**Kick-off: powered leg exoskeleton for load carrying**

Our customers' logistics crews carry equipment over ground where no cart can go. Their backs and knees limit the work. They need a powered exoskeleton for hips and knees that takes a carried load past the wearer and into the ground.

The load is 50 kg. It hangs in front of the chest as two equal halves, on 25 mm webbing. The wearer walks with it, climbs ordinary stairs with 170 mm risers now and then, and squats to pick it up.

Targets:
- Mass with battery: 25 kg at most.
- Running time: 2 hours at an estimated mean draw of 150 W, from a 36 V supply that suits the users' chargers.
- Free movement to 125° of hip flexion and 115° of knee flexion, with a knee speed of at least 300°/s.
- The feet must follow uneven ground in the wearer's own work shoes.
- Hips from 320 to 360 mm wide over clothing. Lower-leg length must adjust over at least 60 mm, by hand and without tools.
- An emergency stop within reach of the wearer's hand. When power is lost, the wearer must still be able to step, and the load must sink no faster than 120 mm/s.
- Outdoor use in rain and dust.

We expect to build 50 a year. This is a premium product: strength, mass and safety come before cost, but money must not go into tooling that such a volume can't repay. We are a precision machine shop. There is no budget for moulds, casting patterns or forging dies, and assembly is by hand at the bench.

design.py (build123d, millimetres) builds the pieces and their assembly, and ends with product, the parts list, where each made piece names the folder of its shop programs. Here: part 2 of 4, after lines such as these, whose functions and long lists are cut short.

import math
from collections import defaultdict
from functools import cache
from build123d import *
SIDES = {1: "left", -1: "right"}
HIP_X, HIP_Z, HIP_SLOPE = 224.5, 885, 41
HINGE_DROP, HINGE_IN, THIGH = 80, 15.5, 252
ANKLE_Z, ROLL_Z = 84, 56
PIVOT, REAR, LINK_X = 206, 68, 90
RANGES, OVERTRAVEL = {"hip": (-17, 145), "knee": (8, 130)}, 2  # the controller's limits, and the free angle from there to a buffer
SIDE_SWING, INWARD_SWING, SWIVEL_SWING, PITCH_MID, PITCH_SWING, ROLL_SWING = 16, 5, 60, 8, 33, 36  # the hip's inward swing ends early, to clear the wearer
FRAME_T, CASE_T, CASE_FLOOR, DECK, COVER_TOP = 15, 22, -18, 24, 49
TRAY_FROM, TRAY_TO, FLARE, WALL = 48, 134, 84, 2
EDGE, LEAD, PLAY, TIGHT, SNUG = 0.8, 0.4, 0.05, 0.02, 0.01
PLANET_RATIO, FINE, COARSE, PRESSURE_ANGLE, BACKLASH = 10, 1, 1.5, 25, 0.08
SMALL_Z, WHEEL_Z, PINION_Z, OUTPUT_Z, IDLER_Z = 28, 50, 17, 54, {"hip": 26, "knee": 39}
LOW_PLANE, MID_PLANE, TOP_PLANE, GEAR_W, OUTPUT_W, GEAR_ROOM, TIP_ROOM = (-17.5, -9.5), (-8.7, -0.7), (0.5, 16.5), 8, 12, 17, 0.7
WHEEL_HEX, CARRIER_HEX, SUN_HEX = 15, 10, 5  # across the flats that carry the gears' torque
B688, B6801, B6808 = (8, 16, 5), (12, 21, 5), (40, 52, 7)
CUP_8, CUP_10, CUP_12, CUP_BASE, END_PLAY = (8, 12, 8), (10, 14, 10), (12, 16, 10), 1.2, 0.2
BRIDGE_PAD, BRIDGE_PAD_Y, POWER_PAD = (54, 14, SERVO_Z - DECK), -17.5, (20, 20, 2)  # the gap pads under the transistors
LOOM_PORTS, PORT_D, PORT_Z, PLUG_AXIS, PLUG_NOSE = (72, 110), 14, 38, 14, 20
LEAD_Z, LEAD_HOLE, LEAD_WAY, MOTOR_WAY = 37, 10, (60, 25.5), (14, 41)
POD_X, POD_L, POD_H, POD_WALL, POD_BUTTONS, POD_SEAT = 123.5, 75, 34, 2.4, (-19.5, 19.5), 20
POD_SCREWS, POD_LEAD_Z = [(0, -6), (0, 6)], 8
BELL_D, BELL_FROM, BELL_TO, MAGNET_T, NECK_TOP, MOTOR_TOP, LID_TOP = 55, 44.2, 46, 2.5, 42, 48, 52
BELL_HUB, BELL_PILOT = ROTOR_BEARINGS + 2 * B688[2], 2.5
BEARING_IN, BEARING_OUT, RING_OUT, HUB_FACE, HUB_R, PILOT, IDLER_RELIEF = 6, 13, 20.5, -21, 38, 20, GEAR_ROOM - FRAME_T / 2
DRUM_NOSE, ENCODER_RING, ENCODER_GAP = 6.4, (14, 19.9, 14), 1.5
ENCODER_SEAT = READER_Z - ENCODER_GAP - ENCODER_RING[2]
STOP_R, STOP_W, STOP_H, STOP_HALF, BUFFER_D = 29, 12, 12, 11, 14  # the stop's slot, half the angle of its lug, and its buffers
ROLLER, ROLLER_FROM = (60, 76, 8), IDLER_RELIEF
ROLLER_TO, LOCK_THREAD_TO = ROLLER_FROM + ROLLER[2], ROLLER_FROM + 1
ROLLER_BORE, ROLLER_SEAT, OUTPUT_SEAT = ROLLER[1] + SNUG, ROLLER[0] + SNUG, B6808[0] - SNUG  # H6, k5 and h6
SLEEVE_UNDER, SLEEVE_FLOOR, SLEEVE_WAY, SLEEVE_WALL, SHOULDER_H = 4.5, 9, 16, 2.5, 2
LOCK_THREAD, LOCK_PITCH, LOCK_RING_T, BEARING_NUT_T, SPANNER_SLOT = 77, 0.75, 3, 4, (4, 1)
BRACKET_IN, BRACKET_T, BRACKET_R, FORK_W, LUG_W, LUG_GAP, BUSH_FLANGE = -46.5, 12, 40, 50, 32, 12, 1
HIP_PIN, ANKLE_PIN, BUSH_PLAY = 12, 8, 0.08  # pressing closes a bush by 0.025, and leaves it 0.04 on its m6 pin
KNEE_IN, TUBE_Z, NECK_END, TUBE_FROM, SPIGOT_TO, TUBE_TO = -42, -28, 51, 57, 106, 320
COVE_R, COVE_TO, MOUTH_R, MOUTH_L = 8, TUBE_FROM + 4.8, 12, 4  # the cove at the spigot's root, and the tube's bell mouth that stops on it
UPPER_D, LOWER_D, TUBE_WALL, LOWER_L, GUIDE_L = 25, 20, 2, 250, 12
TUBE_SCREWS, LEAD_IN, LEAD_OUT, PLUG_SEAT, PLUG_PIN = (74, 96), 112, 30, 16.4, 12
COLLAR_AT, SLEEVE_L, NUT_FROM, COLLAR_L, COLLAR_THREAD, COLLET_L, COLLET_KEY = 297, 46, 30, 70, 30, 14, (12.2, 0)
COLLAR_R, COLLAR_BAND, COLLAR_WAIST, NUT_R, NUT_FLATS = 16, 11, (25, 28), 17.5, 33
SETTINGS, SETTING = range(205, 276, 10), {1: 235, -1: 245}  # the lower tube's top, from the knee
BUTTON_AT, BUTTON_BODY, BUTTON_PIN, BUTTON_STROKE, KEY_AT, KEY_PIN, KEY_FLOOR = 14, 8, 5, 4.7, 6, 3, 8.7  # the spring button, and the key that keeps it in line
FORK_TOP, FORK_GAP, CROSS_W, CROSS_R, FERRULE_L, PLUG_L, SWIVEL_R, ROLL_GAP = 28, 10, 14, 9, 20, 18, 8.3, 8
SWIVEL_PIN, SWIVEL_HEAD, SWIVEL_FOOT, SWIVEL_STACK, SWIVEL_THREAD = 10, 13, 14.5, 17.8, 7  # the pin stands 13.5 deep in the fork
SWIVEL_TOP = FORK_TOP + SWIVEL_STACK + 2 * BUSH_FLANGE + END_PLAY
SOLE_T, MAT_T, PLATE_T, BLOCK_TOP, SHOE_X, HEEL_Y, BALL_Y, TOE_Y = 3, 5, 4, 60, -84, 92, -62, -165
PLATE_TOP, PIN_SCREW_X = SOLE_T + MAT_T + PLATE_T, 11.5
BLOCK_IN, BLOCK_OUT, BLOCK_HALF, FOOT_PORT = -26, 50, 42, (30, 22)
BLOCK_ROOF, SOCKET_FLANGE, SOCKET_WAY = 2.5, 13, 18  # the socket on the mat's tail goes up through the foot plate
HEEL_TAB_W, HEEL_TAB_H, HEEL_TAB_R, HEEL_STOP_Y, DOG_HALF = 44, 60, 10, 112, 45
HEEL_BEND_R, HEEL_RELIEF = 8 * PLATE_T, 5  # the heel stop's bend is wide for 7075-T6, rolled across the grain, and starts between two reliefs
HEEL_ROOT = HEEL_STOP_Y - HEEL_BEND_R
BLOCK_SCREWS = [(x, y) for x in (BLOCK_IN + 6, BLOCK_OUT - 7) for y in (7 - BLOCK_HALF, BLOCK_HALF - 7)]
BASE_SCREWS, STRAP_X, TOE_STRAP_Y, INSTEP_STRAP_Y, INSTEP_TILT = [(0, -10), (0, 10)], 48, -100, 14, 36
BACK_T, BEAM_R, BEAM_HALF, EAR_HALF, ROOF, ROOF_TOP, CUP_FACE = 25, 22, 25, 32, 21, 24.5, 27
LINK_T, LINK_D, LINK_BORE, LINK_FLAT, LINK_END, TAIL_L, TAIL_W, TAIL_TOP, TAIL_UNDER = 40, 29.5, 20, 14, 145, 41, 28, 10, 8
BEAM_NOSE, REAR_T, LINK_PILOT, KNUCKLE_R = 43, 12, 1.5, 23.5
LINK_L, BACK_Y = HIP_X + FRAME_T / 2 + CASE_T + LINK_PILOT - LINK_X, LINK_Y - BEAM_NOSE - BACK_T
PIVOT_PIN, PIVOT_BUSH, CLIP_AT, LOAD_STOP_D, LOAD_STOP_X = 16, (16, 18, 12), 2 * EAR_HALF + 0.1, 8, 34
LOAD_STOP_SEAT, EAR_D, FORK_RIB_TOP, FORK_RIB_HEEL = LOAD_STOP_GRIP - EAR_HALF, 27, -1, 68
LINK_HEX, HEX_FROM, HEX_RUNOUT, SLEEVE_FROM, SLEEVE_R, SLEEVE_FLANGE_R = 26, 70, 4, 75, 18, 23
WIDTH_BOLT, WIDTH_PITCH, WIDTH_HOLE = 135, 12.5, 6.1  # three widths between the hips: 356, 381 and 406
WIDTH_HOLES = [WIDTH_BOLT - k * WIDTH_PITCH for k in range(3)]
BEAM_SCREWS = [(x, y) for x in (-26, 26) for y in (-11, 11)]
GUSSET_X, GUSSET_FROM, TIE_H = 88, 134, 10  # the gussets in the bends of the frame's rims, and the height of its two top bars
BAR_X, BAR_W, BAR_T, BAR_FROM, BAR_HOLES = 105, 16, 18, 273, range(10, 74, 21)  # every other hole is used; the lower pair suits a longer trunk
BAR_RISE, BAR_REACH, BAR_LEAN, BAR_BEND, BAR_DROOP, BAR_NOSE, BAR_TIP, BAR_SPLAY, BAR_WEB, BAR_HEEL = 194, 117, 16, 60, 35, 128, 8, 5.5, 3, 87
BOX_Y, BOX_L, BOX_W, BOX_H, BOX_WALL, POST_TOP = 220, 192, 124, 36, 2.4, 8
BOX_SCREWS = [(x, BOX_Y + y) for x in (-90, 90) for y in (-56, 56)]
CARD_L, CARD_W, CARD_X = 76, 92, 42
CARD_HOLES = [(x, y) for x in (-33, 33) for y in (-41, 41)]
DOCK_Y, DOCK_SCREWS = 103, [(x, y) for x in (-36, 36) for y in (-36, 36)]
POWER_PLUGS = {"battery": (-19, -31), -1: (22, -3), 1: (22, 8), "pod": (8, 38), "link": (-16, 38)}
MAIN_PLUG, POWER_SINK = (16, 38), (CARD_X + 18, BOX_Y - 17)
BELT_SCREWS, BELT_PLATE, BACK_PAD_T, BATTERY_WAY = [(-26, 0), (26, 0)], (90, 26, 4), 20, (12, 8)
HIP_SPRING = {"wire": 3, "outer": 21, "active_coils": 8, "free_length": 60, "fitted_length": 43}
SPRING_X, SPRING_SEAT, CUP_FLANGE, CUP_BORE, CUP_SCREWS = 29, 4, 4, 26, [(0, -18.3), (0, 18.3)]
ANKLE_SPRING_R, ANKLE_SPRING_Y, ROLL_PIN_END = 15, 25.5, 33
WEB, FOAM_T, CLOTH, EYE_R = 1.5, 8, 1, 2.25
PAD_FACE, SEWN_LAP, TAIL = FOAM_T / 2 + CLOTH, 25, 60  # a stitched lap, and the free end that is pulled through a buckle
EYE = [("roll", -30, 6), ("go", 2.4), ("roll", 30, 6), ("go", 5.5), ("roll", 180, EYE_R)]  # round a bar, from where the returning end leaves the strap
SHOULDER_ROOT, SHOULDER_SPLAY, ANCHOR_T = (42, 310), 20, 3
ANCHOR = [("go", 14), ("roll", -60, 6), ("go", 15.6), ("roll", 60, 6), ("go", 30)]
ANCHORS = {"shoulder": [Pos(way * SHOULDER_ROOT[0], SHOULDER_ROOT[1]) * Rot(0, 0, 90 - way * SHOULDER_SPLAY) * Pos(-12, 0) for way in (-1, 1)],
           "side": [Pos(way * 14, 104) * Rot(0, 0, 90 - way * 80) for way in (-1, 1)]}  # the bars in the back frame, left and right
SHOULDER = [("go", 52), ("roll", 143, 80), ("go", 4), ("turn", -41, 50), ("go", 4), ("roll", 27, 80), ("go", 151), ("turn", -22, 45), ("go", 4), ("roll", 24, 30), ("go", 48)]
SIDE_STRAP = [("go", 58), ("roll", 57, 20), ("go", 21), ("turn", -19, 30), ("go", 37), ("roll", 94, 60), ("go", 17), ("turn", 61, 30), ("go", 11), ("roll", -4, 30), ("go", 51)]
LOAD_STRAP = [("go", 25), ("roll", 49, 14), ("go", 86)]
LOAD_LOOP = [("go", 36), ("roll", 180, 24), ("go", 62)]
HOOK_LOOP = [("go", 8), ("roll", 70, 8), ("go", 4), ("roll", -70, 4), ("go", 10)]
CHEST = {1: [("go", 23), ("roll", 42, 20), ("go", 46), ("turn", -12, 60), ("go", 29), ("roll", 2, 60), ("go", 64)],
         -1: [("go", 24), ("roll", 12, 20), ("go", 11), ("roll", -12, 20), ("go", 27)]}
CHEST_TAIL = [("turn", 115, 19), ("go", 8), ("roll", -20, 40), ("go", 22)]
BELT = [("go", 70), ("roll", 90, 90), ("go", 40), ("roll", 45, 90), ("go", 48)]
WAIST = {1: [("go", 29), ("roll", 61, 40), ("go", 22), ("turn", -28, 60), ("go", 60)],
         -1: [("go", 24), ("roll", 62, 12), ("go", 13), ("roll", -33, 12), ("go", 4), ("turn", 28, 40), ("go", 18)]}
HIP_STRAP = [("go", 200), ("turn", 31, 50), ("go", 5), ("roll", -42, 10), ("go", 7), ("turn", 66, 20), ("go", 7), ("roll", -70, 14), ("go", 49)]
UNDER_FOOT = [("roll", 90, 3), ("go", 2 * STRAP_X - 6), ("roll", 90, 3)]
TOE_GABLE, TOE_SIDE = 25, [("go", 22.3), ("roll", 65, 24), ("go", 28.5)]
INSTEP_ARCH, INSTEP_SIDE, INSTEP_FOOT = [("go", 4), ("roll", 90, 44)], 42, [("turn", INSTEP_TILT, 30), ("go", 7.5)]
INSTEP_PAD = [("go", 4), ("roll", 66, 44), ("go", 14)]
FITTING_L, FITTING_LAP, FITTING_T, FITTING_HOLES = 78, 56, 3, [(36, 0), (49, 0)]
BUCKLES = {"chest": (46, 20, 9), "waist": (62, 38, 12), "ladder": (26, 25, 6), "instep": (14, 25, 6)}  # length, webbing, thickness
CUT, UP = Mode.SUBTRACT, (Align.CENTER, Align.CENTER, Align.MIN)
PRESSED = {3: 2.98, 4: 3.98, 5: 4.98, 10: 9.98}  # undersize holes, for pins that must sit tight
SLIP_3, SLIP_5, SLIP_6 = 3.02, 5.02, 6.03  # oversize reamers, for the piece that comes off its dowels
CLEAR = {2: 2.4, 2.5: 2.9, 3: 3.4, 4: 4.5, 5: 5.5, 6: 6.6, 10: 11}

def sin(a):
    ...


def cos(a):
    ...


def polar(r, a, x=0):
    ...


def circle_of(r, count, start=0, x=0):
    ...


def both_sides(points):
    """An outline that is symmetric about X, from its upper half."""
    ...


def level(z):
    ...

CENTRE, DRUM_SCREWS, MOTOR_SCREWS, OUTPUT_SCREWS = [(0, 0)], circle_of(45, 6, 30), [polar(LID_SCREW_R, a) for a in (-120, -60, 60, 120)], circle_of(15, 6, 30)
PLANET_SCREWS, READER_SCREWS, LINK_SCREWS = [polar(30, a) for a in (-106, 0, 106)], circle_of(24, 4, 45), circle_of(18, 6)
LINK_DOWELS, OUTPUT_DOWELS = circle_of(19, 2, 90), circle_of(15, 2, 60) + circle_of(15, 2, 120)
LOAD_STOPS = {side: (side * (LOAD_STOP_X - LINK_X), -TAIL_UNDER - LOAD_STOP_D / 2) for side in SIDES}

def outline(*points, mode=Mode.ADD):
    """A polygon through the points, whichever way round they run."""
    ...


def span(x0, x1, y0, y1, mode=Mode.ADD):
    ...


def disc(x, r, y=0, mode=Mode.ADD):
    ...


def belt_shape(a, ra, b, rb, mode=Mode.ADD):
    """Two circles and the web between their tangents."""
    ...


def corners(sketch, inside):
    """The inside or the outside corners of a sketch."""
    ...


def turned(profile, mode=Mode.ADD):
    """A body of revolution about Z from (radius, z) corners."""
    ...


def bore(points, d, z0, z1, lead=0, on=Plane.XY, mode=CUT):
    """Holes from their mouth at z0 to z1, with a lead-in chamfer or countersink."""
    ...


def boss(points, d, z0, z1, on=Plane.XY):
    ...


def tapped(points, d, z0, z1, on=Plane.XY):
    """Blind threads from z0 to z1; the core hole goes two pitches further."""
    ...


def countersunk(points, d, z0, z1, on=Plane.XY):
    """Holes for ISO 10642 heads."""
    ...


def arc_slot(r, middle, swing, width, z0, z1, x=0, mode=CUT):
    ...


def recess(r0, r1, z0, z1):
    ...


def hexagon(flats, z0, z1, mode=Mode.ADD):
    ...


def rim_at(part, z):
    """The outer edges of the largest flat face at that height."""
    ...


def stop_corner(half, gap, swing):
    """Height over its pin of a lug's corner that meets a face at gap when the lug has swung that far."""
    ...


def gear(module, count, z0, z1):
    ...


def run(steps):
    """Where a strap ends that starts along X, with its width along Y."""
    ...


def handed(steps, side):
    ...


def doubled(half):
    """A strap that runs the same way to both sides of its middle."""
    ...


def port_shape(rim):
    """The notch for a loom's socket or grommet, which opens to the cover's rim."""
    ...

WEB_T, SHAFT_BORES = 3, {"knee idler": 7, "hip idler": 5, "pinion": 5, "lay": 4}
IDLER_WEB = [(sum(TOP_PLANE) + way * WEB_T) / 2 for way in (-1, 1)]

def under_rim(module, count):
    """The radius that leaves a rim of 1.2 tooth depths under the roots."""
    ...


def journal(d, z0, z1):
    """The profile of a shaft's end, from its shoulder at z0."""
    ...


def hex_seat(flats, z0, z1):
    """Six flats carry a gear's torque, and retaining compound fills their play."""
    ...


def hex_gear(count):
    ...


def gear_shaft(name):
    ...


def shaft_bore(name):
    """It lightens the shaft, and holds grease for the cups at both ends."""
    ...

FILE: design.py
def make_spur_wheel():
    with BuildPart() as part:
        hex_gear(WHEEL_Z)
        recess(11.2, under_rim(FINE, WHEEL_Z), WEB_T, 10)
        bore(circle_of(16.1, 8, 22.5), 8.5, 0, WEB_T)
    return part.part


def make_lay_shaft():
    with BuildPart() as part:
        gear_shaft("lay")
        gear(FINE, SMALL_Z, *MID_PLANE)
        boss(CENTRE, 18, LOW_PLANE[1], MID_PLANE[0])
        hex_seat(WHEEL_HEX, *LOW_PLANE)
        shaft_bore("lay")
    return part.part


def make_pinion_shaft():
    with BuildPart() as part:
        gear_shaft("pinion")
        gear(COARSE, PINION_Z, *TOP_PLANE)
        boss(CENTRE, 18, MID_PLANE[1], TOP_PLANE[0])
        hex_seat(WHEEL_HEX, *MID_PLANE)
        shaft_bore("pinion")
    return part.part


def idler(joint):
    with BuildPart() as part:
        gear_shaft(f"{joint} idler")
        gear(COARSE, IDLER_Z[joint], *TOP_PLANE)
        shaft_bore(f"{joint} idler")
        for web, face in zip(IDLER_WEB, TOP_PLANE):
            recess(6.6, under_rim(COARSE, IDLER_Z[joint]), web, face)
        if joint == "knee":
            bore(circle_of(16, 6), 10.5, *TOP_PLANE)
    return part.part


def make_knee_idler():
    return idler("knee")


def make_hip_idler():
    return idler("hip")


def make_output_wheel():
    seat, width, face, rim = OUTPUT_SEAT / 2, OUTPUT_W, WEB_T / 2, under_rim(COARSE, OUTPUT_Z)
    with BuildPart() as part:
        turned([(0, -BEARING_IN), (seat, -BEARING_IN), (seat, LEAD - BEARING_OUT), (seat - LEAD, -BEARING_OUT), (0, -BEARING_OUT)])
        gear(COARSE, OUTPUT_Z, -width / 2, width / 2)
        recess(21.5, rim, -face, -width / 2)
        bore(CENTRE, 2 * rim, width / 2, face)
        for mouth in (face, -BEARING_OUT):
            bore(CENTRE, PILOT, mouth, -BEARING_IN, LEAD)
        bore(circle_of(28, 12, 15), 11, -width, width)
        bore(OUTPUT_SCREWS, CLEAR[5], -BEARING_OUT, face)
        bore(OUTPUT_DOWELS, SLIP_5, -BEARING_OUT, 0, LEAD)
        bore(OUTPUT_DOWELS, 6, face, -WEB_T)
        bore(circle_of(15, 2), 6, -BEARING_OUT, face)
    return part.part


SLEEVE_RELIEF = (ROLLER_FROM - 0.8, ROLLER_FROM + 0.5)


def make_bearing_sleeve():
    """It carries the roller bearing on the output wheel, between a shoulder and a nut on M60 x 0.75, and centres the encoder's ring."""
    pilot, face, thread, seat, top = (PILOT - TIGHT) / 2, WEB_T / 2, ROLLER[0] / 2, ROLLER_SEAT / 2, ROLLER_TO + SHOULDER_H
    with BuildPart() as part:
        turned([(0, -face), (pilot - LEAD, -face), (pilot, LEAD - face), (pilot, face), (20, face), (23, SLEEVE_UNDER), (thread - 0.5, SLEEVE_UNDER), (thread, SLEEVE_UNDER + 0.5),
                (thread, SLEEVE_RELIEF[0]), *[(thread - 0.6, z) for z in SLEEVE_RELIEF], (thread, SLEEVE_RELIEF[1]), (seat, SLEEVE_RELIEF[1] + LEAD), (seat, ROLLER_TO),
                (thread + SHOULDER_H, ROLLER_TO), (thread + SHOULDER_H, top), (0, top)])
        bore(CENTRE, ROLLER[0] - 2 * SLEEVE_WALL, top, SLEEVE_FLOOR)
        bore(CENTRE, ENCODER_RING[1] + 0.1, SLEEVE_FLOOR, ENCODER_SEAT)
        bore(CENTRE, SLEEVE_WAY, -face, ENCODER_SEAT, LEAD)
        bore(OUTPUT_SCREWS, CLEAR[5], face, SLEEVE_FLOOR)
        bore(circle_of(15, 6), 6, face, SLEEVE_FLOOR)
    return part.part


def slotted_ring(inner, outer, thickness):
    """A threaded ring under the roller bearing, with four slots in its back for a face spanner."""
    width, depth = SPANNER_SLOT
    with BuildPart() as part:
        with BuildSketch():
            Circle(outer / 2)
            Circle(inner / 2, mode=CUT)
        extrude(amount=thickness)
        with BuildSketch(level(thickness)):
            with PolarLocations((inner + outer) / 4, 4):
                Rectangle(outer - inner, width)
        extrude(amount=-depth, mode=CUT)
    return part.part


def make_bearing_nut():
    return slotted_ring(ROLLER[0], 66, BEARING_NUT_T)


def make_bearing_lock_ring():
    return slotted_ring(70, LOCK_THREAD, LOCK_RING_T)


def make_rotor_bell():
    """It is centred on the sun's shaft, and drives it by a hexagon."""
    rim = (BELL_D - PLAY) / 2
    with BuildPart() as part:
        turned([(0, BELL_HUB), (5.2, BELL_HUB), (7, BELL_HUB + 1.8), (7, BELL_FROM), (rim, BELL_FROM), (rim, BELL_TO), (0, BELL_TO)])
        bore(CENTRE, B688[0], BELL_HUB, BELL_HUB + BELL_PILOT, 0.3)
        hexagon(SUN_HEX, BELL_HUB, BELL_TO, CUT)
        bore(CENTRE, 6.1, BELL_TO, BELL_TO - MAGNET_T)
        bore(circle_of(17, 6), 12, BELL_FROM, BELL_TO)
    return part.part


# ======== Hip link, thigh bracket and shank

def link_angle(joint, side, bend):
    return side * (bend if joint == "knee" else HIP_SLOPE - bend)


def buffer_angles(joint, side):
    low, high = sorted(-link_angle(joint, side, end) for end in RANGES[joint])
    beyond = OVERTRAVEL + STOP_HALF + math.degrees(math.asin(BUFFER_D / 2 / STOP_R))
    return low - beyond, high + beyond


def output_hub(joint, side):
    """What a driven link shows to the output wheel: hub, pilot, threads, dowel holes, and the stop's arc slot with a seat for a buffer at each end"""
    pilot, (low, high) = (PILOT - PLAY) / 2, buffer_angles(joint, side)
    step = -BEARING_OUT - 2 * END_PLAY  # room for the ball bearing's inner ring to float
    turned([(0, HUB_FACE), (21.5, HUB_FACE), (21.5, step), (19.8, step), (19.8, -BEARING_OUT), (pilot, -BEARING_OUT), (pilot, -10.5), (pilot - 0.5, -10), (0, -10)])
    tapped(OUTPUT_SCREWS, 5, -BEARING_OUT, -BEARING_OUT - 10.5)
    bore(OUTPUT_DOWELS, PRESSED[5], -BEARING_OUT, -BEARING_OUT - 10.5, 0.3)
    arc_slot(STOP_R, (low + high) / 2, (high - low) / 2, STOP_W, HUB_FACE, HUB_FACE - STOP_H)
    bore([polar(STOP_R, a) for a in (low, high)], BUFFER_D, HUB_FACE, HUB_FACE - STOP_H)


CHEEK = [((-60, BRACKET_IN + 6), 6), ((-HINGE_DROP, -27), 9), ((-HINGE_DROP, -HINGE_IN), 10)]
CHEEK_SCREWS = [(-61, BRACKET_IN + 6.7), (-78.5, -28)]


def cheek_shape(inset):
    """The dog-leg of the bracket's cheeks, in the plane of X and Z."""
    with BuildSketch() as shape:
        for (a, ra), (b, rb) in zip(CHEEK, CHEEK[1:]):
            belt_shape(a, ra - inset, b, rb - inset)
        fillet(corners(shape, inside=True), 3.2 + inset)
    return shape.sketch


def thigh_bracket(side):
    shelf, gap = LUG_GAP - HINGE_DROP, LUG_W / 2 + BUSH_FLANGE + 0.1
    with BuildPart() as part:
        with BuildSketch(level(BRACKET_IN)) as plan:
            Circle(BRACKET_R)
            span(CHEEK[0][0][0], 0, -FORK_W / 2, FORK_W / 2)
            fillet(corners(plan, inside=True), 20)
        extrude(amount=BRACKET_T)
        boss(CENTRE, 2 * HUB_R, BRACKET_IN + BRACKET_T, HUB_FACE)
        with BuildSketch(Plane.XZ) as leg:
            add(cheek_shape(0))
            span(CHEEK[0][0][0], -50, BRACKET_IN, BRACKET_IN + BRACKET_T)
            fillet(corners(leg, inside=True), 5.5)
        extrude(amount=FORK_W / 2, both=True)
        with BuildSketch(Plane.XZ) as ledge:  # the shelf that stops the side hinge
            span(-HINGE_DROP, CHEEK[0][0][0], BRACKET_IN + BRACKET_T, CHEEK[2][1] - HINGE_IN)
            span(-62, -50, BRACKET_IN + 6, BRACKET_IN + BRACKET_T)
            fillet(ShapeList(corners(ledge, inside=True)).sort_by(Axis.X)[-1], 5.5)
        extrude(amount=gap + 3, both=True)
        with BuildSketch(level(BRACKET_IN)):
            span(-100, shelf, -gap, gap)
            for way in (-1, 1):  # reliefs for the cutter
                disc(shelf - 3.6, 5.2, way * (gap - 3.6))
        extrude(amount=50, mode=CUT)
        bore([(-HINGE_DROP, -HINGE_IN)], HIP_PIN, -FORK_W / 2, FORK_W / 2, on=Plane.XZ)
        for way in (-1, 1):
            extrude(Plane.XZ.offset(way * FORK_W / 2) * cheek_shape(2), 2, dir=(0, way, 0), mode=CUT)
            tapped(CHEEK_SCREWS[:1], 2, way * (FORK_W / 2 - 2), way * (FORK_W / 2 - 7), Plane.XZ)
            bore(CHEEK_SCREWS[1:], 2, way * FORK_W / 2, way * (gap - 1), on=Plane.XZ)
        output_hub("hip", side)
        turned([(0, BRACKET_IN), (34, BRACKET_IN), (34, -35.5), (19.5, -35.5), (19.5, -27), (0, -27)], CUT)  # lightening
        bore(CENTRE, 16, -10, -24.5)
    return part.part


def make_left_thigh_bracket():
    return thigh_bracket(1)


def make_right_thigh_bracket():
    return thigh_bracket(-1)


def cheek_plate(way):
    with BuildPart() as part:
        extrude(cheek_shape(2.2), 2, dir=(0, 0, 1))
        countersunk(CHEEK_SCREWS, 2, 1 + way, 1 - way)
    return part.part


def make_left_cheek_plate():
    return cheek_plate(-1)


def make_right_cheek_plate():
    return cheek_plate(1)


def bush(pin, length, flange):
    inner, outer = (pin + BUSH_PLAY) / 2, (pin + 2) / 2 + TIGHT
    with BuildPart() as part:
        turned([(inner, BUSH_FLANGE - 0.3), (inner + 0.3, BUSH_FLANGE), (flange / 2, BUSH_FLANGE), (flange / 2, 0), (outer, 0), (outer, 0.3 - length), (outer - 0.3, -length), (inner, -length)])
    return part.part


def make_hip_bush():
    return bush(HIP_PIN, 9, 18)


def make_ankle_bush():
    return bush(ANKLE_PIN, 6, 12)


def make_swivel_bush():
    return bush(SWIVEL_PIN, 7, SWIVEL_HEAD)


def hip_link_blank():
    r = LINK_D / 2
    with BuildPart() as part:
        turned([(0, -TAIL_L), (KNUCKLE_R, -TAIL_L), (KNUCKLE_R, LINK_FLAT), (r, LINK_FLAT + 8), (r, LINK_END - EDGE), (r - EDGE, LINK_END), (0, LINK_END)])
        bore(CENTRE, LINK_BORE, LINK_END, 18)
    return part.part


def make_hip_link():
    """Z runs from the abduction pivot outward, X up; the lugs on the tail and the flat on top meet the beam's roof"""
    with BuildPart() as part:
        add(hip_link_blank())
        with BuildSketch(Plane.XZ) as side_view:
            outline((TAIL_TOP, -TAIL_L), (TAIL_TOP, -17), (LINK_FLAT, -8), (LINK_FLAT, 32), (KNUCKLE_R, 50), (KNUCKLE_R, LINK_END), (-KNUCKLE_R, LINK_END), (-KNUCKLE_R, 50),
                    (-LINK_FLAT, 32), (-LINK_FLAT, -8), (-TAIL_UNDER, -20), (-TAIL_UNDER, -TAIL_L))
            fillet(corners(side_view, inside=True), 8)
        extrude(amount=KNUCKLE_R, both=True, mode=Mode.INTERSECT)
        with BuildSketch(Plane.YZ):
            for way in (-1, 1):
                span(way * LINK_T / 2, way * 30, -TAIL_L, LINK_END)
                span(way * TAIL_W / 2, way * 30, -TAIL_L, -LINK_FLAT)
        extrude(amount=30, both=True, mode=CUT)
        with BuildSketch(Plane.YZ.offset(TAIL_TOP)):  # two lugs beside the spring stop the inward swing
            for way in (-1, 1):
                span(way * 9.5, way * TAIL_W / 2, -TAIL_L, 4 - TAIL_L)
        extrude(amount=stop_corner(TAIL_L, ROOF, INWARD_SWING) - TAIL_TOP)
        for way in (-1, 1):
            bore(CENTRE, PIVOT_PIN, way * LINK_T / 2, 0, LEAD, Plane.XZ)
        for a in range(0, 360, 60):  # six flats carry the load's twist of 150 N m; the only hole lies at the tip, and is too wide to take any of it
            with BuildSketch(Plane.XZ.rotated((0, 0, a))):
                span((LINK_HEX - PLAY) / 2, LINK_D, HEX_FROM, LINK_END + 2 * HEX_RUNOUT)
                fillet(vertices(), HEX_RUNOUT)
            extrude(amount=LINK_D / 2, both=True, mode=CUT)
        bore([(0, WIDTH_BOLT)], WIDTH_HOLE + 0.3, -LINK_D, LINK_D, on=Plane.YZ)
        bore([(0, -SPRING_X)], HIP_SPRING["outer"] + 0.5, LINK_FLAT, SPRING_SEAT, on=Plane.YZ)
    return part.part


def hip_tube_blank():
    r, flange, bored = SLEEVE_R, SLEEVE_FLANGE_R, LINK_HEX / 2 - 0.25
    with BuildPart() as part:
        turned([(bored + 2.5, SLEEVE_FROM), (r - 0.5, SLEEVE_FROM), (r, SLEEVE_FROM + 0.5), (r, LINK_L - 15), (flange, LINK_L - 15), (flange, LINK_L - 0.5), (flange - 0.5, LINK_L),
                (bored, LINK_L), (bored, SLEEVE_FROM + 2.5)])
    return part.part


def make_hip_tube():
    """It slides on the hip link's hexagon, and a bolt fixes it at the wearer's width"""
    with BuildPart() as part:
        add(hip_tube_blank())
        with BuildSketch(level(SLEEVE_FROM)):
            RegularPolygon(LINK_HEX / 2, 6, major_radius=False, rotation=30)
        extrude(amount=LINK_L, mode=CUT)
        bore([(0, z) for z in WIDTH_HOLES], WIDTH_HOLE, -LINK_D, LINK_D, on=Plane.YZ)
        tapped(LINK_SCREWS, 5, LINK_L, LINK_L - 11.5)
        bore(LINK_DOWELS, SLIP_5, LINK_L, LINK_L - 8, LEAD)
    return part.part


PIN_D, PIN_END = PIVOT_PIN - 0.02, CLIP_AT + 4


def make_abduction_pin():
    """A circlip keeps it in, so nothing draws the fork together"""
    r, hollow, groove = PIN_D / 2, 5.5, 7.6  # DIN 471
    with BuildPart() as part:
        turned([(hollow, 2.5), (9.5, 2.5), (10, 2), (10, 0), (r, 0), (r, -CLIP_AT), (groove, -CLIP_AT), (groove, -CLIP_AT - 1.1), (r, -CLIP_AT - 1.1), (r, EDGE - PIN_END), (r - EDGE, -PIN_END), (hollow, -PIN_END)])
    return part.part


def make_spring_cup():
    """It guards the hip spring, and its two long screws draw that down"""
    r, seat, top = CUP_BORE / 2, HIP_SPRING["outer"] / 2 + 0.25, SPRING_SEAT + HIP_SPRING["fitted_length"] - CUP_FACE
    with BuildPart() as part:
        turned([(0, top), (seat, top), (seat, top - 2), (r, top - 5), (r, 0), (22.5, 0), (22.5, CUP_FLANGE), (r + 1.3, CUP_FLANGE), (r + 1.3, top + 1), (r + 0.3, top + 2), (0, top + 2)])
        bore(CUP_SCREWS, CLEAR[4], 0, CUP_FLANGE)
    return part.part


def knee_output(side):
    along_tube = Plane((0, 0, TUBE_Z), x_dir=(0, 1, 0), z_dir=(-1, 0, 0))
    with BuildPart() as part:
        with BuildSketch(level(KNEE_IN)) as plan:
            Circle(HUB_R)
            span(-NECK_END, 0, -14, 14)
            fillet(corners(plan, inside=True), 8)
        extrude(amount=HUB_FACE - KNEE_IN)
        chamfer(rim_at(part, KNEE_IN).filter_by_position(Axis.X, 1 - NECK_END, 50), 2.5)
        with BuildSketch(level(TUBE_Z)):  # the spigot carries the whole knee moment, and grows out of its collar in a cove
            r = UPPER_D / 2 - TUBE_WALL - 0.1
            span(-SPIGOT_TO, -NECK_END, 0, UPPER_D / 2 + 1)
            belt_shape((-COVE_TO, r + COVE_R), COVE_R, (-SPIGOT_TO - 1, r + COVE_R), COVE_R, CUT)
        revolve(axis=Axis((0, 0, TUBE_Z), (1, 0, 0)))
        chamfer(part.faces().sort_by(Axis.X)[0].edges(), EDGE)
        output_hub("knee", side)
        bore(CENTRE, 10.5, KNEE_IN, 0)
        bore(CENTRE, 16, -10, KNEE_IN + 8)  # lightening
        arc_slot(28.6, side * 93, 40, 13, HUB_FACE, KNEE_IN + 3)
        arc_slot(STOP_R, sum(buffer_angles("knee", side)) / 2, 58, STOP_W - 1, HUB_FACE, KNEE_IN + 3)
        bore(CENTRE, 10, SPIGOT_TO, TUBE_SCREWS[0] + 6, on=along_tube)
        tapped([(-TUBE_SCREWS[0], 0)], 4, KNEE_IN, TUBE_Z - 3)
        bore([(-TUBE_SCREWS[1], 0)], 4, KNEE_IN, TUBE_Z)
    return part.part


def make_left_knee_output():
    return knee_output(1)


def make_right_knee_output():
    return knee_output(-1)


def tube(d, z0, z1):
    boss(CENTRE, d, z0, z1)
    bore(CENTRE, d - 2 * TUBE_WALL, z0, z1)


LOCK_HOLES = [top + BUTTON_AT for top in SETTINGS]
KEYWAY = [top + LOWER_L - COLLAR_AT - KEY_AT for top in (SETTINGS[0], SETTINGS[-1])]


def upper_shank_tube(side):
    """Z runs down the shank from the knee, X toward the wearer."""
    with BuildPart() as part:
        tube(UPPER_D, TUBE_FROM, TUBE_TO)
        turned([(0, TUBE_FROM), (MOUTH_R, TUBE_FROM), (UPPER_D / 2 - TUBE_WALL, TUBE_FROM + MOUTH_L), (0, TUBE_FROM + MOUTH_L)], CUT)
        bore([(0, z) for z in TUBE_SCREWS], CLEAR[4], 0, UPPER_D, on=Plane.YZ)
        bore([(0, LEAD_IN)], 8, 0, UPPER_D, on=Plane.YZ)
        bore([(0, COLLAR_AT + KEY_AT)], KEY_PIN + 0.1, 0, -UPPER_D, on=Plane.YZ)
        bore([(0, z) for z in LOCK_HOLES], BUTTON_PIN + 0.2, 0, -side * UPPER_D, on=Plane.XZ)  # at the rear, where the tube is in compression
    return part.part


def make_left_upper_shank_tube():
    return upper_shank_tube(1)


def make_right_upper_shank_tube():
    return upper_shank_tube(-1)

def make_lower_shank_tube():
    """Z runs up from the ankle plug, X away from the wearer."""
    with BuildPart() as part:
        tube(LOWER_D, 0, LOWER_L)
        bore([(0, LEAD_OUT)], 8, 0, LOWER_D, on=Plane.YZ)
        bore(CENTRE, PLUG_SEAT, 0, PLUG_L + 1)
        bore([(0, PLUG_PIN)], PRESSED[3], -LOWER_D, LOWER_D, on=Plane.YZ)
        bore([(0, LOWER_L - BUTTON_AT)], BUTTON_BODY, -LOWER_D, LOWER_D, on=Plane.XZ)
        with BuildSketch(Plane.YZ.offset(KEY_FLOOR)):  # the keyway, whose ends are the stops
            belt_shape((0, KEYWAY[0]), KEY_PIN / 2 + 0.1, (0, KEYWAY[1]), KEY_PIN / 2 + 0.1)
        extrude(amount=TUBE_WALL, dir=(1, 0, 0), mode=CUT)
    return part.part


def make_shank_guide():
    """A plug in the top of the lower tube; its head slides in the upper one"""
    head, plug = UPPER_D / 2 - TUBE_WALL - 0.2, LOWER_D / 2 - TUBE_WALL - 0.1
    with BuildPart() as part:
        turned([(6.4, 0), (head - 0.5, 0), (head, 0.5), (head, GUIDE_L), (plug, GUIDE_L), (plug, GUIDE_L + 5.5), (plug - 0.5, GUIDE_L + 6), (6.4, GUIDE_L + 6)])
    return part.part


def make_collar_sleeve():
    thread, seat, lip = COLLAR_THREAD / 2, UPPER_D / 2 + 0.05, TUBE_TO - COLLAR_AT
    with BuildPart() as part:  # M30 x 1
        turned([(seat, 0), (COLLAR_R - 0.5, 0), (COLLAR_R, 0.5), (COLLAR_R, COLLAR_BAND), (thread, COLLAR_WAIST[0]), *[(thread - 1, z) for z in COLLAR_WAIST], (thread, COLLAR_WAIST[1]),
                (thread, SLEEVE_L - 0.8), (thread - 0.8, SLEEVE_L), (LOWER_D / 2 + 0.1, SLEEVE_L), (LOWER_D / 2 + 0.1, lip), (seat, lip)])
        bore([COLLET_KEY], 2.5, SLEEVE_L, SLEEVE_L - 6)
        bore([(0, KEY_AT)], PRESSED[KEY_PIN], 0, -COLLAR_THREAD, on=Plane.YZ)
    return part.part


COLLET_CONE = [(13.5, SLEEVE_L + 6), (11.5, SLEEVE_L + COLLET_L)]


def make_collar_nut():
    with BuildPart() as part:  # M30 x 1
        turned([(COLLAR_THREAD / 2, NUT_FROM), (NUT_R - 1.8, NUT_FROM), (NUT_R, NUT_FROM + 3), (NUT_R, COLLAR_L - 12), (13.5, COLLAR_L), (LOWER_D / 2 + 0.5, COLLAR_L),
                (LOWER_D / 2 + 0.5, SLEEVE_L + COLLET_L + 5), COLLET_CONE[0], (COLLAR_THREAD / 2, COLLET_CONE[0][1])])
        hexagon(NUT_FLATS, NUT_FROM, COLLAR_L, Mode.INTERSECT)  # flats for the fingers
    return part.part


def make_collet():
    with BuildPart() as part:
        turned([(LOWER_D / 2, SLEEVE_L), (COLLET_CONE[0][0], SLEEVE_L), *COLLET_CONE, (LOWER_D / 2, SLEEVE_L + COLLET_L)])
        with Locations((12, 0, SLEEVE_L)):
            Box(10, 4.2, COLLET_L, align=UP, mode=CUT)
    return part.part


# ======== Ankle and foot

def make_ankle_plug():
    spigot, top, seat, room = (PLUG_SEAT - 0.1) / 2, FERRULE_L + PLUG_L, SWIVEL_PIN / 2 + 1, SWIVEL_HEAD / 2 + 0.25
    with BuildPart() as part:
        turned([(seat, 0), (10.5, 0), (11, 0.5), (11, FERRULE_L - 0.8), (10.2, FERRULE_L), (spigot, FERRULE_L), (spigot, top - 0.4), (spigot - 0.4, top), (room, top), (room, SWIVEL_STACK), (seat, SWIVEL_STACK)])
        arc_slot(SWIVEL_R, 90, DOG_HALF, 3, 0, -5.2, mode=Mode.ADD)  # the dog that stops the swivel
        bore([(0, FERRULE_L + PLUG_PIN)], PRESSED[3], -LOWER_D, LOWER_D, on=Plane.YZ)  # a cross pin backs up the bond in the tube
    return part.part


def swivel_pin_blank():
    head = SWIVEL_HEAD / 2
    with BuildPart() as part:
        turned([(0, SWIVEL_TOP + 3), (head - LEAD, SWIVEL_TOP + 3), (head, SWIVEL_TOP + 3 - LEAD), (head, SWIVEL_TOP)] + journal(SWIVEL_PIN, SWIVEL_TOP, SWIVEL_FOOT))
    return part.part


def make_swivel_pin():
    """Its plain shank, pressed into the fork, takes the bending: 64 MPa in a step, and 310 under 30 N m at the stops. The screw only keeps it in"""
    with BuildPart() as part:
        add(swivel_pin_blank())
        tapped(CENTRE, 4, SWIVEL_FOOT, SWIVEL_FOOT + SWIVEL_THREAD)
    return part.part


def make_ankle_fork():
    gap = CROSS_W / 2 + BUSH_FLANGE + 0.1
    with BuildPart() as part:
        with BuildSketch(Plane.YZ):
            belt_shape((0, 0), 8, (0, FORK_TOP), 12)
            span(-15, 15, FORK_TOP, 50, CUT)
        extrude(amount=15, both=True)
        with BuildSketch(Plane.XZ):
            span(-gap, gap, -10, FORK_GAP)
            for way in (-1, 1):
                outline((way * 11, FORK_TOP), (way * 15, FORK_TOP), (way * 15, FORK_TOP - 7))
        extrude(amount=15, both=True, mode=CUT)
        with BuildSketch(Plane.YZ.offset(15), Plane.YZ.offset(-15)):  # a shallow recess in each side
            with Locations((0, 14)):
                RectangleRounded(10, 11, 2.7)
        extrude(amount=2.5, both=True, mode=CUT)
        bore(CENTRE, ANKLE_PIN, -15, 15, on=Plane.YZ)
        bore(CENTRE, PRESSED[SWIVEL_PIN], FORK_TOP, SWIVEL_FOOT)
        countersunk(CENTRE, 4, FORK_GAP, SWIVEL_FOOT)
        arc_slot(SWIVEL_R, 90, DOG_HALF + SWIVEL_SWING - 1, 3.3, FORK_TOP, FORK_TOP - 4.5)
        bore([(PIN_SCREW_X, 0)], 3, -12, 0, on=Plane.XZ)  # a set screw keeps the pin in
    return part.part


def make_ankle_cross():
    drop = ROLL_Z - ANKLE_Z
    with BuildPart() as part:
        with BuildSketch(Plane.YZ):  # the corners of head and foot are the stops
            corner = stop_corner(CROSS_R, FORK_GAP, PITCH_SWING)
            tilted = [(y * cos(PITCH_MID) - z * sin(PITCH_MID), y * sin(PITCH_MID) + z * cos(PITCH_MID)) for y, z in ((CROSS_R, corner), (3, 9.2), (-3, 9.2), (-CROSS_R, corner))]
            outline((-CROSS_R, drop - 8), (CROSS_R, drop - 8), (CROSS_R, 2), *tilted, (-CROSS_R, -8))
        extrude(amount=CROSS_W / 2, both=True)
        with BuildSketch(Plane.XZ):
            corner = drop - stop_corner(CROSS_W / 2, ROLL_GAP, ROLL_SWING)
            outline((-CROSS_W / 2, 20), (-CROSS_W / 2, corner), (-2.5, drop - 7.2), (2.5, drop - 7.2), (CROSS_W / 2, corner), (CROSS_W / 2, 20))
        extrude(amount=20, both=True, mode=Mode.INTERSECT)
        bore(CENTRE, ANKLE_PIN + 2, -10, 10, on=Plane.YZ)
        bore([(0, drop)], ANKLE_PIN + 2, -10, 10, on=Plane.XZ)
        bore([(0, drop + ANKLE_SPRING_R)], PRESSED[4], -10, 10, on=Plane.XZ)  # for the spring's pin
    return part.part


def make_ankle_base():
    gap = CROSS_R + BUSH_FLANGE + 0.1
    with BuildPart() as part:
        with BuildSketch(Plane.XZ):
            span(-11, 11, PLATE_TOP, ROLL_Z)
            disc(0, 11, ROLL_Z)
        extrude(amount=18, both=True)
        with Locations((0, 0, ROLL_Z - ROLL_GAP)):
            Box(30, 2 * gap, 30, align=UP, mode=CUT)
        bore([(0, ROLL_Z)], ANKLE_PIN, -18, 18, on=Plane.XZ)
        bore([(0, ROLL_Z - ANKLE_SPRING_R)], 4, -18, -2.5, LEAD, Plane.XZ)  # for the spring's pin
        bore([(0, PLATE_TOP + 19.5)], 12, -18, 18, on=Plane.XZ)  # lightening
        tapped(BASE_SCREWS, 5, PLATE_TOP, PLATE_TOP + 10.5)
    return part.part


def heel_block(side):
    with BuildPart() as part:
        with BuildSketch(Plane.XZ):
            outline((BLOCK_IN, PLATE_TOP), (BLOCK_OUT, PLATE_TOP), (BLOCK_OUT, BLOCK_TOP - 8), (BLOCK_OUT - 8, BLOCK_TOP), (BLOCK_IN, BLOCK_TOP))
        extrude(amount=BLOCK_HALF, both=True)
        with BuildSketch(Plane.YZ):
            for way in (-1, 1):
                outline((way * (BLOCK_HALF - 2.5), BLOCK_TOP), (way * BLOCK_HALF, BLOCK_TOP), (way * BLOCK_HALF, BLOCK_TOP - 2.5))
        extrude(amount=60, both=True, mode=CUT)
        for x0, x1, half, roof in ((BLOCK_IN + 11, BLOCK_OUT - 12, BLOCK_HALF - WALL, BLOCK_ROOF), (BLOCK_IN + WALL, 0, 30, BLOCK_ROOF), (0, BLOCK_OUT - WALL, 30, 8.5)):
            with BuildSketch(level(PLATE_TOP)):
                span(x0, x1, -half, half)
                fillet(vertices(), 6.5)
            extrude(amount=BLOCK_TOP - roof - PLATE_TOP, mode=CUT)
        with BuildSketch(level(PLATE_TOP)):
            span(-18, 18, -20, ROLL_PIN_END + 0.5)
            fillet(vertices(), 8.2)
        extrude(amount=BLOCK_TOP, mode=CUT)
        bore([FOOT_PORT], 10.5, BLOCK_TOP, PLATE_TOP)
        tapped(BLOCK_SCREWS, 5, PLATE_TOP, PLATE_TOP + 10.5)
        if side < 0:
            mirror(about=Plane.YZ, mode=Mode.REPLACE)
    return part.part


def make_left_heel_block():
    return heel_block(1)


def make_right_heel_block():
    return heel_block(-1)


def foot_shape(side, screw_holes, between=(TOE_Y, HEEL_Y), strap=None):
    """The outline of sole and mat, or the part of it between two places, with two slots for the strap that passes under it."""
    with BuildSketch() as shape:
        outline((SHOE_X - 38, HEEL_Y), (SHOE_X - 56, 50), (SHOE_X - 56, -125), (SHOE_X - 30, TOE_Y), (SHOE_X + 30, TOE_Y), (SHOE_X + 56, -125), (SHOE_X + 56, -BLOCK_HALF - 1),
                (BLOCK_OUT + 1, -BLOCK_HALF - 1), (BLOCK_OUT + 1, BLOCK_HALF + 1), (SHOE_X + 56, BLOCK_HALF + 1), (SHOE_X + 38, HEEL_Y))
        fillet([c for c in corners(shape, inside=False) if c.X < 0], 18)
        fillet(corners(shape, inside=True), 12)
        fillet(corners(shape, inside=False), 3)
        span(2 * SHOE_X, 2 * BLOCK_OUT, *between, Mode.INTERSECT)
        with Locations(*BLOCK_SCREWS, *BASE_SCREWS):
            Circle(screw_holes / 2, mode=CUT)
        if strap:
            fillet(corners(shape, inside=False), 3)
            with Locations((SHOE_X - STRAP_X, strap), (SHOE_X + STRAP_X, strap)):
                RectangleRounded(5, 28, 1.5, mode=CUT)
        if side < 0:
            mirror(about=Plane.YZ, mode=Mode.REPLACE)
    return shape.sketch


def plate_shape(side):
    """What stays flat of the plate. It ends behind the ball of the foot, so that the shoe can bend."""
    plan, x = foot_shape(side, CLEAR[5], (BALL_Y, HEEL_Y), INSTEP_STRAP_Y), side * SHOE_X
    with BuildSketch() as shape:
        add(plan)
        span(x - HEEL_TAB_W / 2, x + HEEL_TAB_W / 2, HEEL_ROOT, HEEL_STOP_Y, CUT)
        with Locations(*[(x + way * (HEEL_TAB_W + HEEL_RELIEF) / 2, HEEL_Y) for way in (-1, 1)]):
            SlotCenterToCenter(2 * (HEEL_Y - HEEL_ROOT) + PLATE_T, HEEL_RELIEF, rotation=90, mode=CUT)
        fillet(shape.vertices().sort_by(Axis.Y)[-2:], 3)
    return shape.sketch


def foot_plate(side):
    with BuildPart() as part:
        extrude(level(PLATE_TOP - PLATE_T) * plate_shape(side), PLATE_T, dir=(0, 0, 1))
        with BuildSketch(Plane.YZ.offset(side * SHOE_X)) as tab:  # the heel stop
            start, y, top = HEEL_ROOT - PLATE_T / 2, HEEL_STOP_Y, PLATE_TOP + HEEL_TAB_H
            outline((start, PLATE_TOP), (y, PLATE_TOP), (y, top), (y + PLATE_T, top), (y + PLATE_T, PLATE_TOP - PLATE_T), (start, PLATE_TOP - PLATE_T))
            fillet(corners(tab, inside=True), HEEL_BEND_R)
            fillet(tab.vertices().sort_by_distance((y + PLATE_T, 0, 0))[0], HEEL_BEND_R + PLATE_T)
        extrude(amount=HEEL_TAB_W / 2, both=True)
        fillet(part.edges().filter_by(Axis.Y).group_by(Axis.Z)[-1], HEEL_TAB_R)
        bore([(side * FOOT_PORT[0], FOOT_PORT[1])], SOCKET_WAY, 0, PLATE_TOP)
    return part.part


def make_left_foot_plate():
    return foot_plate(1)


def make_right_foot_plate():
    return foot_plate(-1)


def make_toe_flap():
    with BuildPart() as part:
        extrude(foot_shape(1, CLEAR[5], (TOE_Y, BALL_Y - 0.5), TOE_STRAP_Y), PLATE_T / 2, both=True)
    return part.part


def make_sole():
    with BuildPart() as part:
        extrude(foot_shape(1, 10.5), SOLE_T / 2, both=True)
    return part.part



def make_waist_beam():
    gap, nose, cups = LINK_T / 2 + BUSH_FLANGE + 0.1, 40, circle_of(LINK_X - SPRING_X, 2)
    with BuildPart() as part:
        with BuildSketch() as side_view:
            half = [(LINK_X - LOAD_STOP_X, -BEAM_R), (LINK_X + 12, -16), (LINK_X + BEAM_R, 0), (LINK_X + BEAM_R, ROOF_TOP), (LINK_X, ROOF_TOP), (LINK_X - 8, CUP_FACE)]
            outline(*half, *[(-x, y) for x, y in half[::-1]])
            fillet([c for c in side_view.vertices() if c.X ** 2 + c.Y ** 2 < (LINK_X + BEAM_R + 1) ** 2], 10.5)
        extrude(amount=BEAM_HALF, both=True)
        boss(circle_of(LINK_X, 2), EAR_D, 0, EAR_HALF)
        boss(LOAD_STOPS.values(), 2 * LOAD_STOP_D, 0, LOAD_STOP_SEAT)
        with BuildSketch() as ribs:  # they carry the front ears' load past the load stops into the nose
            add(side_view.sketch)
            half = [(FORK_RIB_HEEL, -BEAM_R), (LINK_X, -12), (LINK_X, FORK_RIB_TOP)]
            outline(*half, *[(-x, y) for x, y in half[::-1]], mode=Mode.INTERSECT)
            span(-nose, nose, -BEAM_R, CUP_FACE)
            for way in SIDES:
                disc(way * LINK_X, EAR_D / 2)
            fillet(corners(ribs, inside=True), 6.5)
        extrude(amount=-EAR_HALF)
        with BuildSketch():
            span(-nose, nose, -BEAM_R, CUP_FACE)
        extrude(amount=-BEAM_NOSE)
        with BuildSketch(Plane.XZ.offset(-ROOF)):  # the forks, open below
            with Locations((nose + 50, 0), (-nose - 50, 0)):
                RectangleRounded(100, 2 * gap, 8.5)
        extrude(amount=50, mode=CUT)
        with BuildSketch(level(8 - BEAM_NOSE)):
            span(3 - nose, nose - 3, 2.5 - BEAM_R, CUP_FACE - 2.5)
            fillet(vertices(), 8.5)
        extrude(amount=70, mode=CUT)
        with BuildSketch():  # lightening
            with Locations((0, (CUP_FACE - BEAM_R) / 2)):
                RectangleRounded(32, 30, 8.5)
        extrude(amount=-BEAM_NOSE, mode=CUT)
        bore(circle_of(LINK_X, 2), PIVOT_BUSH[1], EAR_HALF, -EAR_HALF)
        bore(LOAD_STOPS.values(), LOAD_STOP_D, LOAD_STOP_SEAT, -EAR_HALF, LEAD)
        bore(BEAM_SCREWS, CLEAR[6], -BEAM_NOSE, 0)
        bore(cups, CUP_BORE, -CUP_FACE, -ROOF, on=Plane.XZ)
        bore([(x, z) for x, _ in cups for _, z in CUP_SCREWS], 4, -CUP_FACE, -ROOF, on=Plane.XZ)
    return part.part


BAR_SCREWS = [(way * BAR_X, BAR_FROM + y) for way in (-1, 1) for y in BAR_HOLES[1::2]]


def make_back_frame():
    mirrored = lambda half: half + [(-x, y) for x, y in half[::-1]]
    cards = [(way * CARD_X + x, BOX_Y + y) for way in (-1, 1) for x, y in CARD_HOLES]
    dock = [(x, DOCK_Y + y) for x, y in DOCK_SCREWS]
    with BuildPart() as part:
        with BuildSketch() as plan:
            outline(*mirrored([(54, -22), (54, 26), (97, 150), (97, 276), (111, 290), (111, 358)]))
            fillet(plan.vertices(), 10)
        extrude(amount=BACK_T)
        with BuildSketch(level(2)) as bays:
            for x0, x1, top in ((-50.5, -33, 14), (-19, 19, 20), (33, 50.5, 14)):
                span(x0, x1, -18, top)
            outline(*mirrored([(49.5, 24), (GUSSET_X, GUSSET_FROM), (GUSSET_X, 157)]))  # the rims thicken to their feet, and are gusseted at their bends
            outline(*mirrored([(85, 160), (85, 169), (94, 178), (94, 262), (85, 271), (85, 280)]))
            fillet(corners(bays, inside=False), 5.5)
        extrude(amount=BACK_T, mode=CUT)
        with BuildSketch(level(ANCHOR_T)) as windows:
            with Locations((-50, 319), (50, 319)):
                RectangleRounded(96, 70, 6.5)
        extrude(amount=BACK_T, mode=CUT)
        with BuildSketch(level(TIE_H)):  # lightening: the bars over and between the windows only tie the sides
            with Locations((0, 329)):
                RectangleRounded(196, 90, 6.5)
        extrude(amount=BACK_T, mode=CUT)
        with BuildSketch():  # the harness's anchor straps are sewn round four bars
            with Locations(*ANCHORS["side"]):
                RectangleRounded(12, 40, 3)
        extrude(amount=ANCHOR_T)
        with BuildSketch() as openings:
            add(Pos(0, 0, -ANCHOR_T) * windows.sketch)
            with Locations(*[at * Pos(-15, 0) for at in ANCHORS["shoulder"]]):
                RectangleRounded(40, 38, 4, mode=CUT)
            fillet(corners(openings, inside=False), 2.7)
            with Locations(*[at * Pos(-3, 0) for at in ANCHORS["shoulder"] + ANCHORS["side"]]):
                RectangleRounded(6, 31, 2.7)
            with Locations(*[at * Pos(25, 0) for at in ANCHORS["side"]]):
                RectangleRounded(40, 31, 3.2)
            with Locations((0, 52)):
                RectangleRounded(50, 44, 12)
            with Locations((0, 141)):  # lightening
                RectangleRounded(50, 20, 8)
            with Locations((-62, 142), (62, 142)):
                RectangleRounded(30, 18, 8)
            with Locations((0, 1)):
                RectangleRounded(28, 28, 8)
        extrude(amount=BACK_T, mode=CUT)
        with BuildSketch(level(ANCHOR_T)):  # lightening, between each bar's screws
            with Locations(*[(way * BAR_X, BAR_FROM + BAR_HOLES[2]) for way in SIDES]):
                SlotOverall(26, 7, rotation=90)
        extrude(amount=BACK_T, mode=CUT)
        with Locations((0, BOX_Y - BOX_W / 2, BACK_T)):  # way for the battery lead
            Box(BATTERY_WAY[0], 10, 2 * BATTERY_WAY[1], mode=CUT)
        boss(cards, 6.5, 0, POST_TOP)
        boss(dock, 10, 0, BACK_T)
        boss([POWER_SINK], 22, 0, POST_TOP - POWER_PAD[2])
        tapped(BEAM_SCREWS, 6, BACK_T, BACK_T - 14)
        tapped(dock, 4, BACK_T, BACK_T - 9.5)
        tapped(BOX_SCREWS, 3, BACK_T, BACK_T - 6)
        bore(cards, 3, POST_TOP, 0)
        bore(BAR_SCREWS, CLEAR[6], BACK_T, 0)
        tapped(BELT_SCREWS, 6, 0, 17)
    return part.part


BOX_PORT_D, BOX_PORT_Y, BOX_PORT_Z, POD_PORT_Y = 12, BOX_Y - 3, BACK_T + 17, BOX_Y + POWER_PLUGS["pod"][1]
LOOM_Z = BACK_T + PORT_Z - DECK
LOOM_NOTCHES = [Plane((way * BOX_L / 2, BOX_PORT_Y, LOOM_Z), x_dir=(0, way, 0), z_dir=(way, 0, 0)).location for way in SIDES]


def make_back_cover():
    top = BACK_T + BOX_H
    with BuildPart() as part:
        with BuildSketch(level(BACK_T)):
            with Locations((0, BOX_Y)):
                RectangleRounded(BOX_L, BOX_W, 6)
        extrude(amount=BOX_H)
        chamfer(rim_at(part, top), 1.5)
        with BuildSketch(level(BACK_T)):
            with Locations((0, BOX_Y)):
                Rectangle(BOX_L - 2 * BOX_WALL, BOX_W - 2 * BOX_WALL)
            with Locations(*BOX_SCREWS):
                RectangleRounded(11, 11, 1.5, mode=CUT)
        extrude(amount=BOX_H - BOX_WALL, mode=CUT)
        bore(BOX_SCREWS, CLEAR[3], BACK_T, top)
        bore(BOX_SCREWS, 6.4, top, BACK_T + 20)
        bore([(0, BOX_PORT_Z)], BOX_PORT_D, -BOX_Y, -BOX_Y + BOX_W, on=Plane.XZ)
        for notch in LOOM_NOTCHES:  # open to the rim, so the cover lifts off the finished looms
            extrude(notch * port_shape(0), BOX_WALL + 1, both=True, mode=CUT)
        bore([(POD_PORT_Y, BOX_PORT_Z)], LEAD_HOLE, 0, BOX_L, on=Plane.YZ)
    return part.part


def make_control_pod():
    """It stands on the right hip frame, under the wearer's hand; its walls keep the buttons' nuts from turning"""
    with BuildPart() as part:
        with BuildSketch():
            RectangleRounded(POD_L, DECK, 3)
        extrude(amount=POD_H)
        chamfer(rim_at(part, POD_H), 1)
        with BuildSketch():
            RectangleRounded(POD_L - 2 * POD_WALL, 19.4, 1)
            Rectangle(10, DECK, mode=CUT)
        extrude(amount=POD_H - POD_WALL, mode=CUT)
        Box(12, 4.5, 7, align=UP, mode=CUT)
        bore([(x, 0) for x in POD_BUTTONS], 16.3, 0, POD_H)
        bore(POD_SCREWS, CLEAR[3], 0, POD_H)
        bore(POD_SCREWS, 6.4, POD_H, POD_SEAT)
        bore([(0, POD_LEAD_Z)], LEAD_HOLE, POD_L / 2, POD_L / 2 - POD_WALL, on=Plane.YZ)
    return part.part


BAR_END = Pos(BAR_RISE, 0, BAR_REACH) * Rot(0, -90 - BAR_DROOP, 0) * Pos(BAR_NOSE, 0, 0)  # on the nose's tip: X along the nose, Z down into it


def bar_foot(side):
    """The face that lies on the back frame; it is bevelled, so that the bar splays outward."""
    return Plane(Rot(-side * BAR_SPLAY, 0, 0))


def shoulder_bar_blank():
    """An I-section hook, X up and Z forward, which stays clear of the shoulder pad under the full load"""
    tip, under = [(at.X, at.Z) for z in (0, BAR_TIP) for at in [(BAR_END * Pos(0, 0, z)).position]], BAR_RISE - BAR_T
    outer, inner = [(BAR_RISE, -BAR_LEAN), (BAR_RISE, BAR_REACH)], [(under, BAR_REACH + 4), (under, BAR_T - BAR_LEAN)]
    with BuildPart() as part:
        with BuildSketch(Plane.XZ) as hook:
            outline((0, -1), (BAR_HEEL, -1), *outer, *tip, *inner, (BAR_HOLES[-1], BAR_T + 1), (0, BAR_T - 2))
            for bends, r in ((outer, BAR_BEND + BAR_T), (inner, BAR_BEND), ([(BAR_HEEL, -1)], 10), ([tip[1], (0, BAR_T - 2)], 3)):
                fillet([hook.vertices().sort_by_distance((*corner, 0))[0] for corner in bends], r)
        extrude(amount=BAR_W / 2, both=True)
        chamfer(part.faces().filter_by(Plane.XZ).edges(), 1.5)
        with BuildSketch(mode=Mode.PRIVATE) as pocket:
            add(hook.sketch_local)
            offset(amount=-BAR_WEB)
            span(BAR_HEEL + 10, BAR_RISE, -BAR_LEAN, BAR_REACH + 10, Mode.INTERSECT)
            fillet(corners(pocket, inside=False), 3.2)
        for way in (-1, 1):
            extrude(Plane.XZ.offset(way * BAR_WEB / 2) * pocket.sketch, BAR_W / 2, dir=(0, -way, 0), mode=CUT)
    return part.part


def shoulder_bar(side):
    with BuildPart() as part:
        add(shoulder_bar_blank())
        with BuildSketch(bar_foot(side).location * Plane.XZ.location):
            span(-BAR_T, BAR_HEEL + 10, -2 * BAR_T, 0)
            fillet(vertices(), 12)
        extrude(amount=BAR_W, both=True, mode=CUT)
        bore([(x, 0) for x in BAR_HOLES], 6, 0, BAR_T + 3, on=bar_foot(side))
        bore([(x - FITTING_LAP, y) for x, y in FITTING_HOLES], 5, 0, BAR_T, on=Plane(BAR_END))
    return part.part


def make_left_shoulder_bar():
    return shoulder_bar(1)


def make_right_shoulder_bar():
    return shoulder_bar(-1)


def make_shoulder_fitting():
    with BuildPart() as part:
        with BuildSketch() as plan:
            outline(*both_sides([(0, 23), (FITTING_LAP - 4, 23), (FITTING_L, 18)]))
            fillet(plan.vertices(), 5)
            with Locations((17, 0)):
                RectangleRounded(24, 38, 2, mode=CUT)
            with Locations((FITTING_L - 8, 0)):
                RectangleRounded(6, 28, 1.5, mode=CUT)
            with Locations(*FITTING_HOLES):
                Circle(CLEAR[5] / 2, mode=CUT)
        extrude(amount=FITTING_T / 2, both=True)
    return part.part


# ======== Harness

def back_panel(z0, z1):
    with BuildPart() as part:
        with BuildSketch(level(z0)) as plan:
            outline((-66, 60), (66, 60), (82, 150), (82, 340), (-82, 340), (-82, 150))
            fillet(plan.vertices(), 15)
            with Locations(*[at * Pos(50, 0) for at in ANCHORS["shoulder"] + ANCHORS["side"]]):
                RectangleRounded(80, 29, 2, mode=CUT)
        extrude(amount=z1 - z0)
    return part.part


def make_back_pad():
    return back_panel(-BACK_PAD_T, 0)


def make_back_cloth():
    return back_panel(-BACK_PAD_T - CLOTH, -BACK_PAD_T)


def make_belt_plate():
    """It clamps the belt's cloth to the frame, and lies sunk in a window of the foam"""
    length, width, thick = BELT_PLATE
    with BuildPart() as part:
        with BuildSketch():
            RectangleRounded(length, width, 6)
        extrude(amount=thick)
        countersunk(BELT_SCREWS, 6, thick, 0)
    return part.part


def over(steps, by):
    """The steps of a layer that lies that far outside another."""
    return [(kind, size, *[r + by * math.copysign(1, size) * (kind == "roll") for r in radius]) for kind, size, *radius in steps]


def length_of(step):
    kind, size, *radius = step
    return math.radians(abs(size)) * radius[0] if radius else size


def eye(steps, lap, beyond=()):
    """The steps that lead round a bar to the start of a strap: its end lies back along it for the length lap, and then runs on beyond."""
    back = []
    for kind, size, *radius in [("go", steps[0][1] - run(EYE).position.X)] + steps[1:]:
        share = min(1, lap / length_of((kind, size, *radius)))
        back += [(kind, size * share, *radius)] * (lap > 0)
        lap -= length_of((kind, size, *radius))
    return [(kind, -size if kind == "roll" else size, *radius) for kind, size, *radius in (over(back, -WEB) + list(beyond))[::-1]] + EYE


BARS = {}  # where the first bar lies on each strap that has an eye


def eyed(name, width, steps, lap, far_lap=0, beyond=()):
    """A strap with an eye at its start, and with far_lap one at its end."""
    start = eye(steps, lap, beyond)
    BARS[name] = run(start) * Pos(0, 0, EYE_R)
    return {name: (width, WEB, start + steps + (eye(steps[::-1], far_lap)[::-1] if far_lap else []))}


STRAPS = {  # width, thickness, steps, end radii
    "Belt pad": (100, FOAM_T, doubled(BELT), (45, 45)),
    "Belt cloth": (100, CLOTH, over(doubled(BELT), PAD_FACE - CLOTH / 2), (45, 45)),
    "Instep pad": (45, FOAM_T, over(doubled(INSTEP_PAD), (WEB + FOAM_T) / 2), (13, 13)),
    "Hook loop": (20, WEB, doubled(HOOK_LOOP)),
    **eyed("Toe strap", 25, TOE_SIDE + UNDER_FOOT + TOE_SIDE[::-1], SEWN_LAP, 50),
    **eyed("Load strap", 25, LOAD_STRAP, 35, TAIL - 5),
    **eyed("Load loop", 25, LOAD_LOOP, 35, 35),
    **eyed("Anchor strap", 25, ANCHOR, 20),
    **eyed("Buckle tab", 25, [("go", 36)], 22),
    **eyed("Left chest strap", 20, CHEST[1], 68, beyond=CHEST_TAIL),
    **eyed("Right chest strap", 20, CHEST[-1], SEWN_LAP)}
INSTEP_END = [("go", (INSTEP_SIDE - BUCKLES["instep"][0]) / 2)]
INSTEP_LOOP = INSTEP_END + doubled(INSTEP_ARCH) + [("go", INSTEP_SIDE)] + INSTEP_FOOT + UNDER_FOOT + INSTEP_FOOT[::-1] + INSTEP_END
for side, word in SIDES.items():
    STRAPS |= {
        f"{word.title()} shoulder pad": (62, FOAM_T, handed(SHOULDER, side), (6, 28)),
        f"{word.title()} shoulder cloth": (62, CLOTH, over(handed(SHOULDER, side), PAD_FACE - CLOTH / 2), (6, 28)),
        **eyed(f"{word.title()} instep strap", 25, handed(INSTEP_LOOP, -side), TAIL, 22),
        **eyed(f"{word.title()} side strap", 25, handed(SIDE_STRAP, side), TAIL + 20),
        **eyed(f"{word.title()} waist strap", 38, WAIST[side], TAIL + 15 if side > 0 else 30),
        **eyed(f"{word.title()} hip strap", 32, handed(HIP_STRAP, side), 8)}
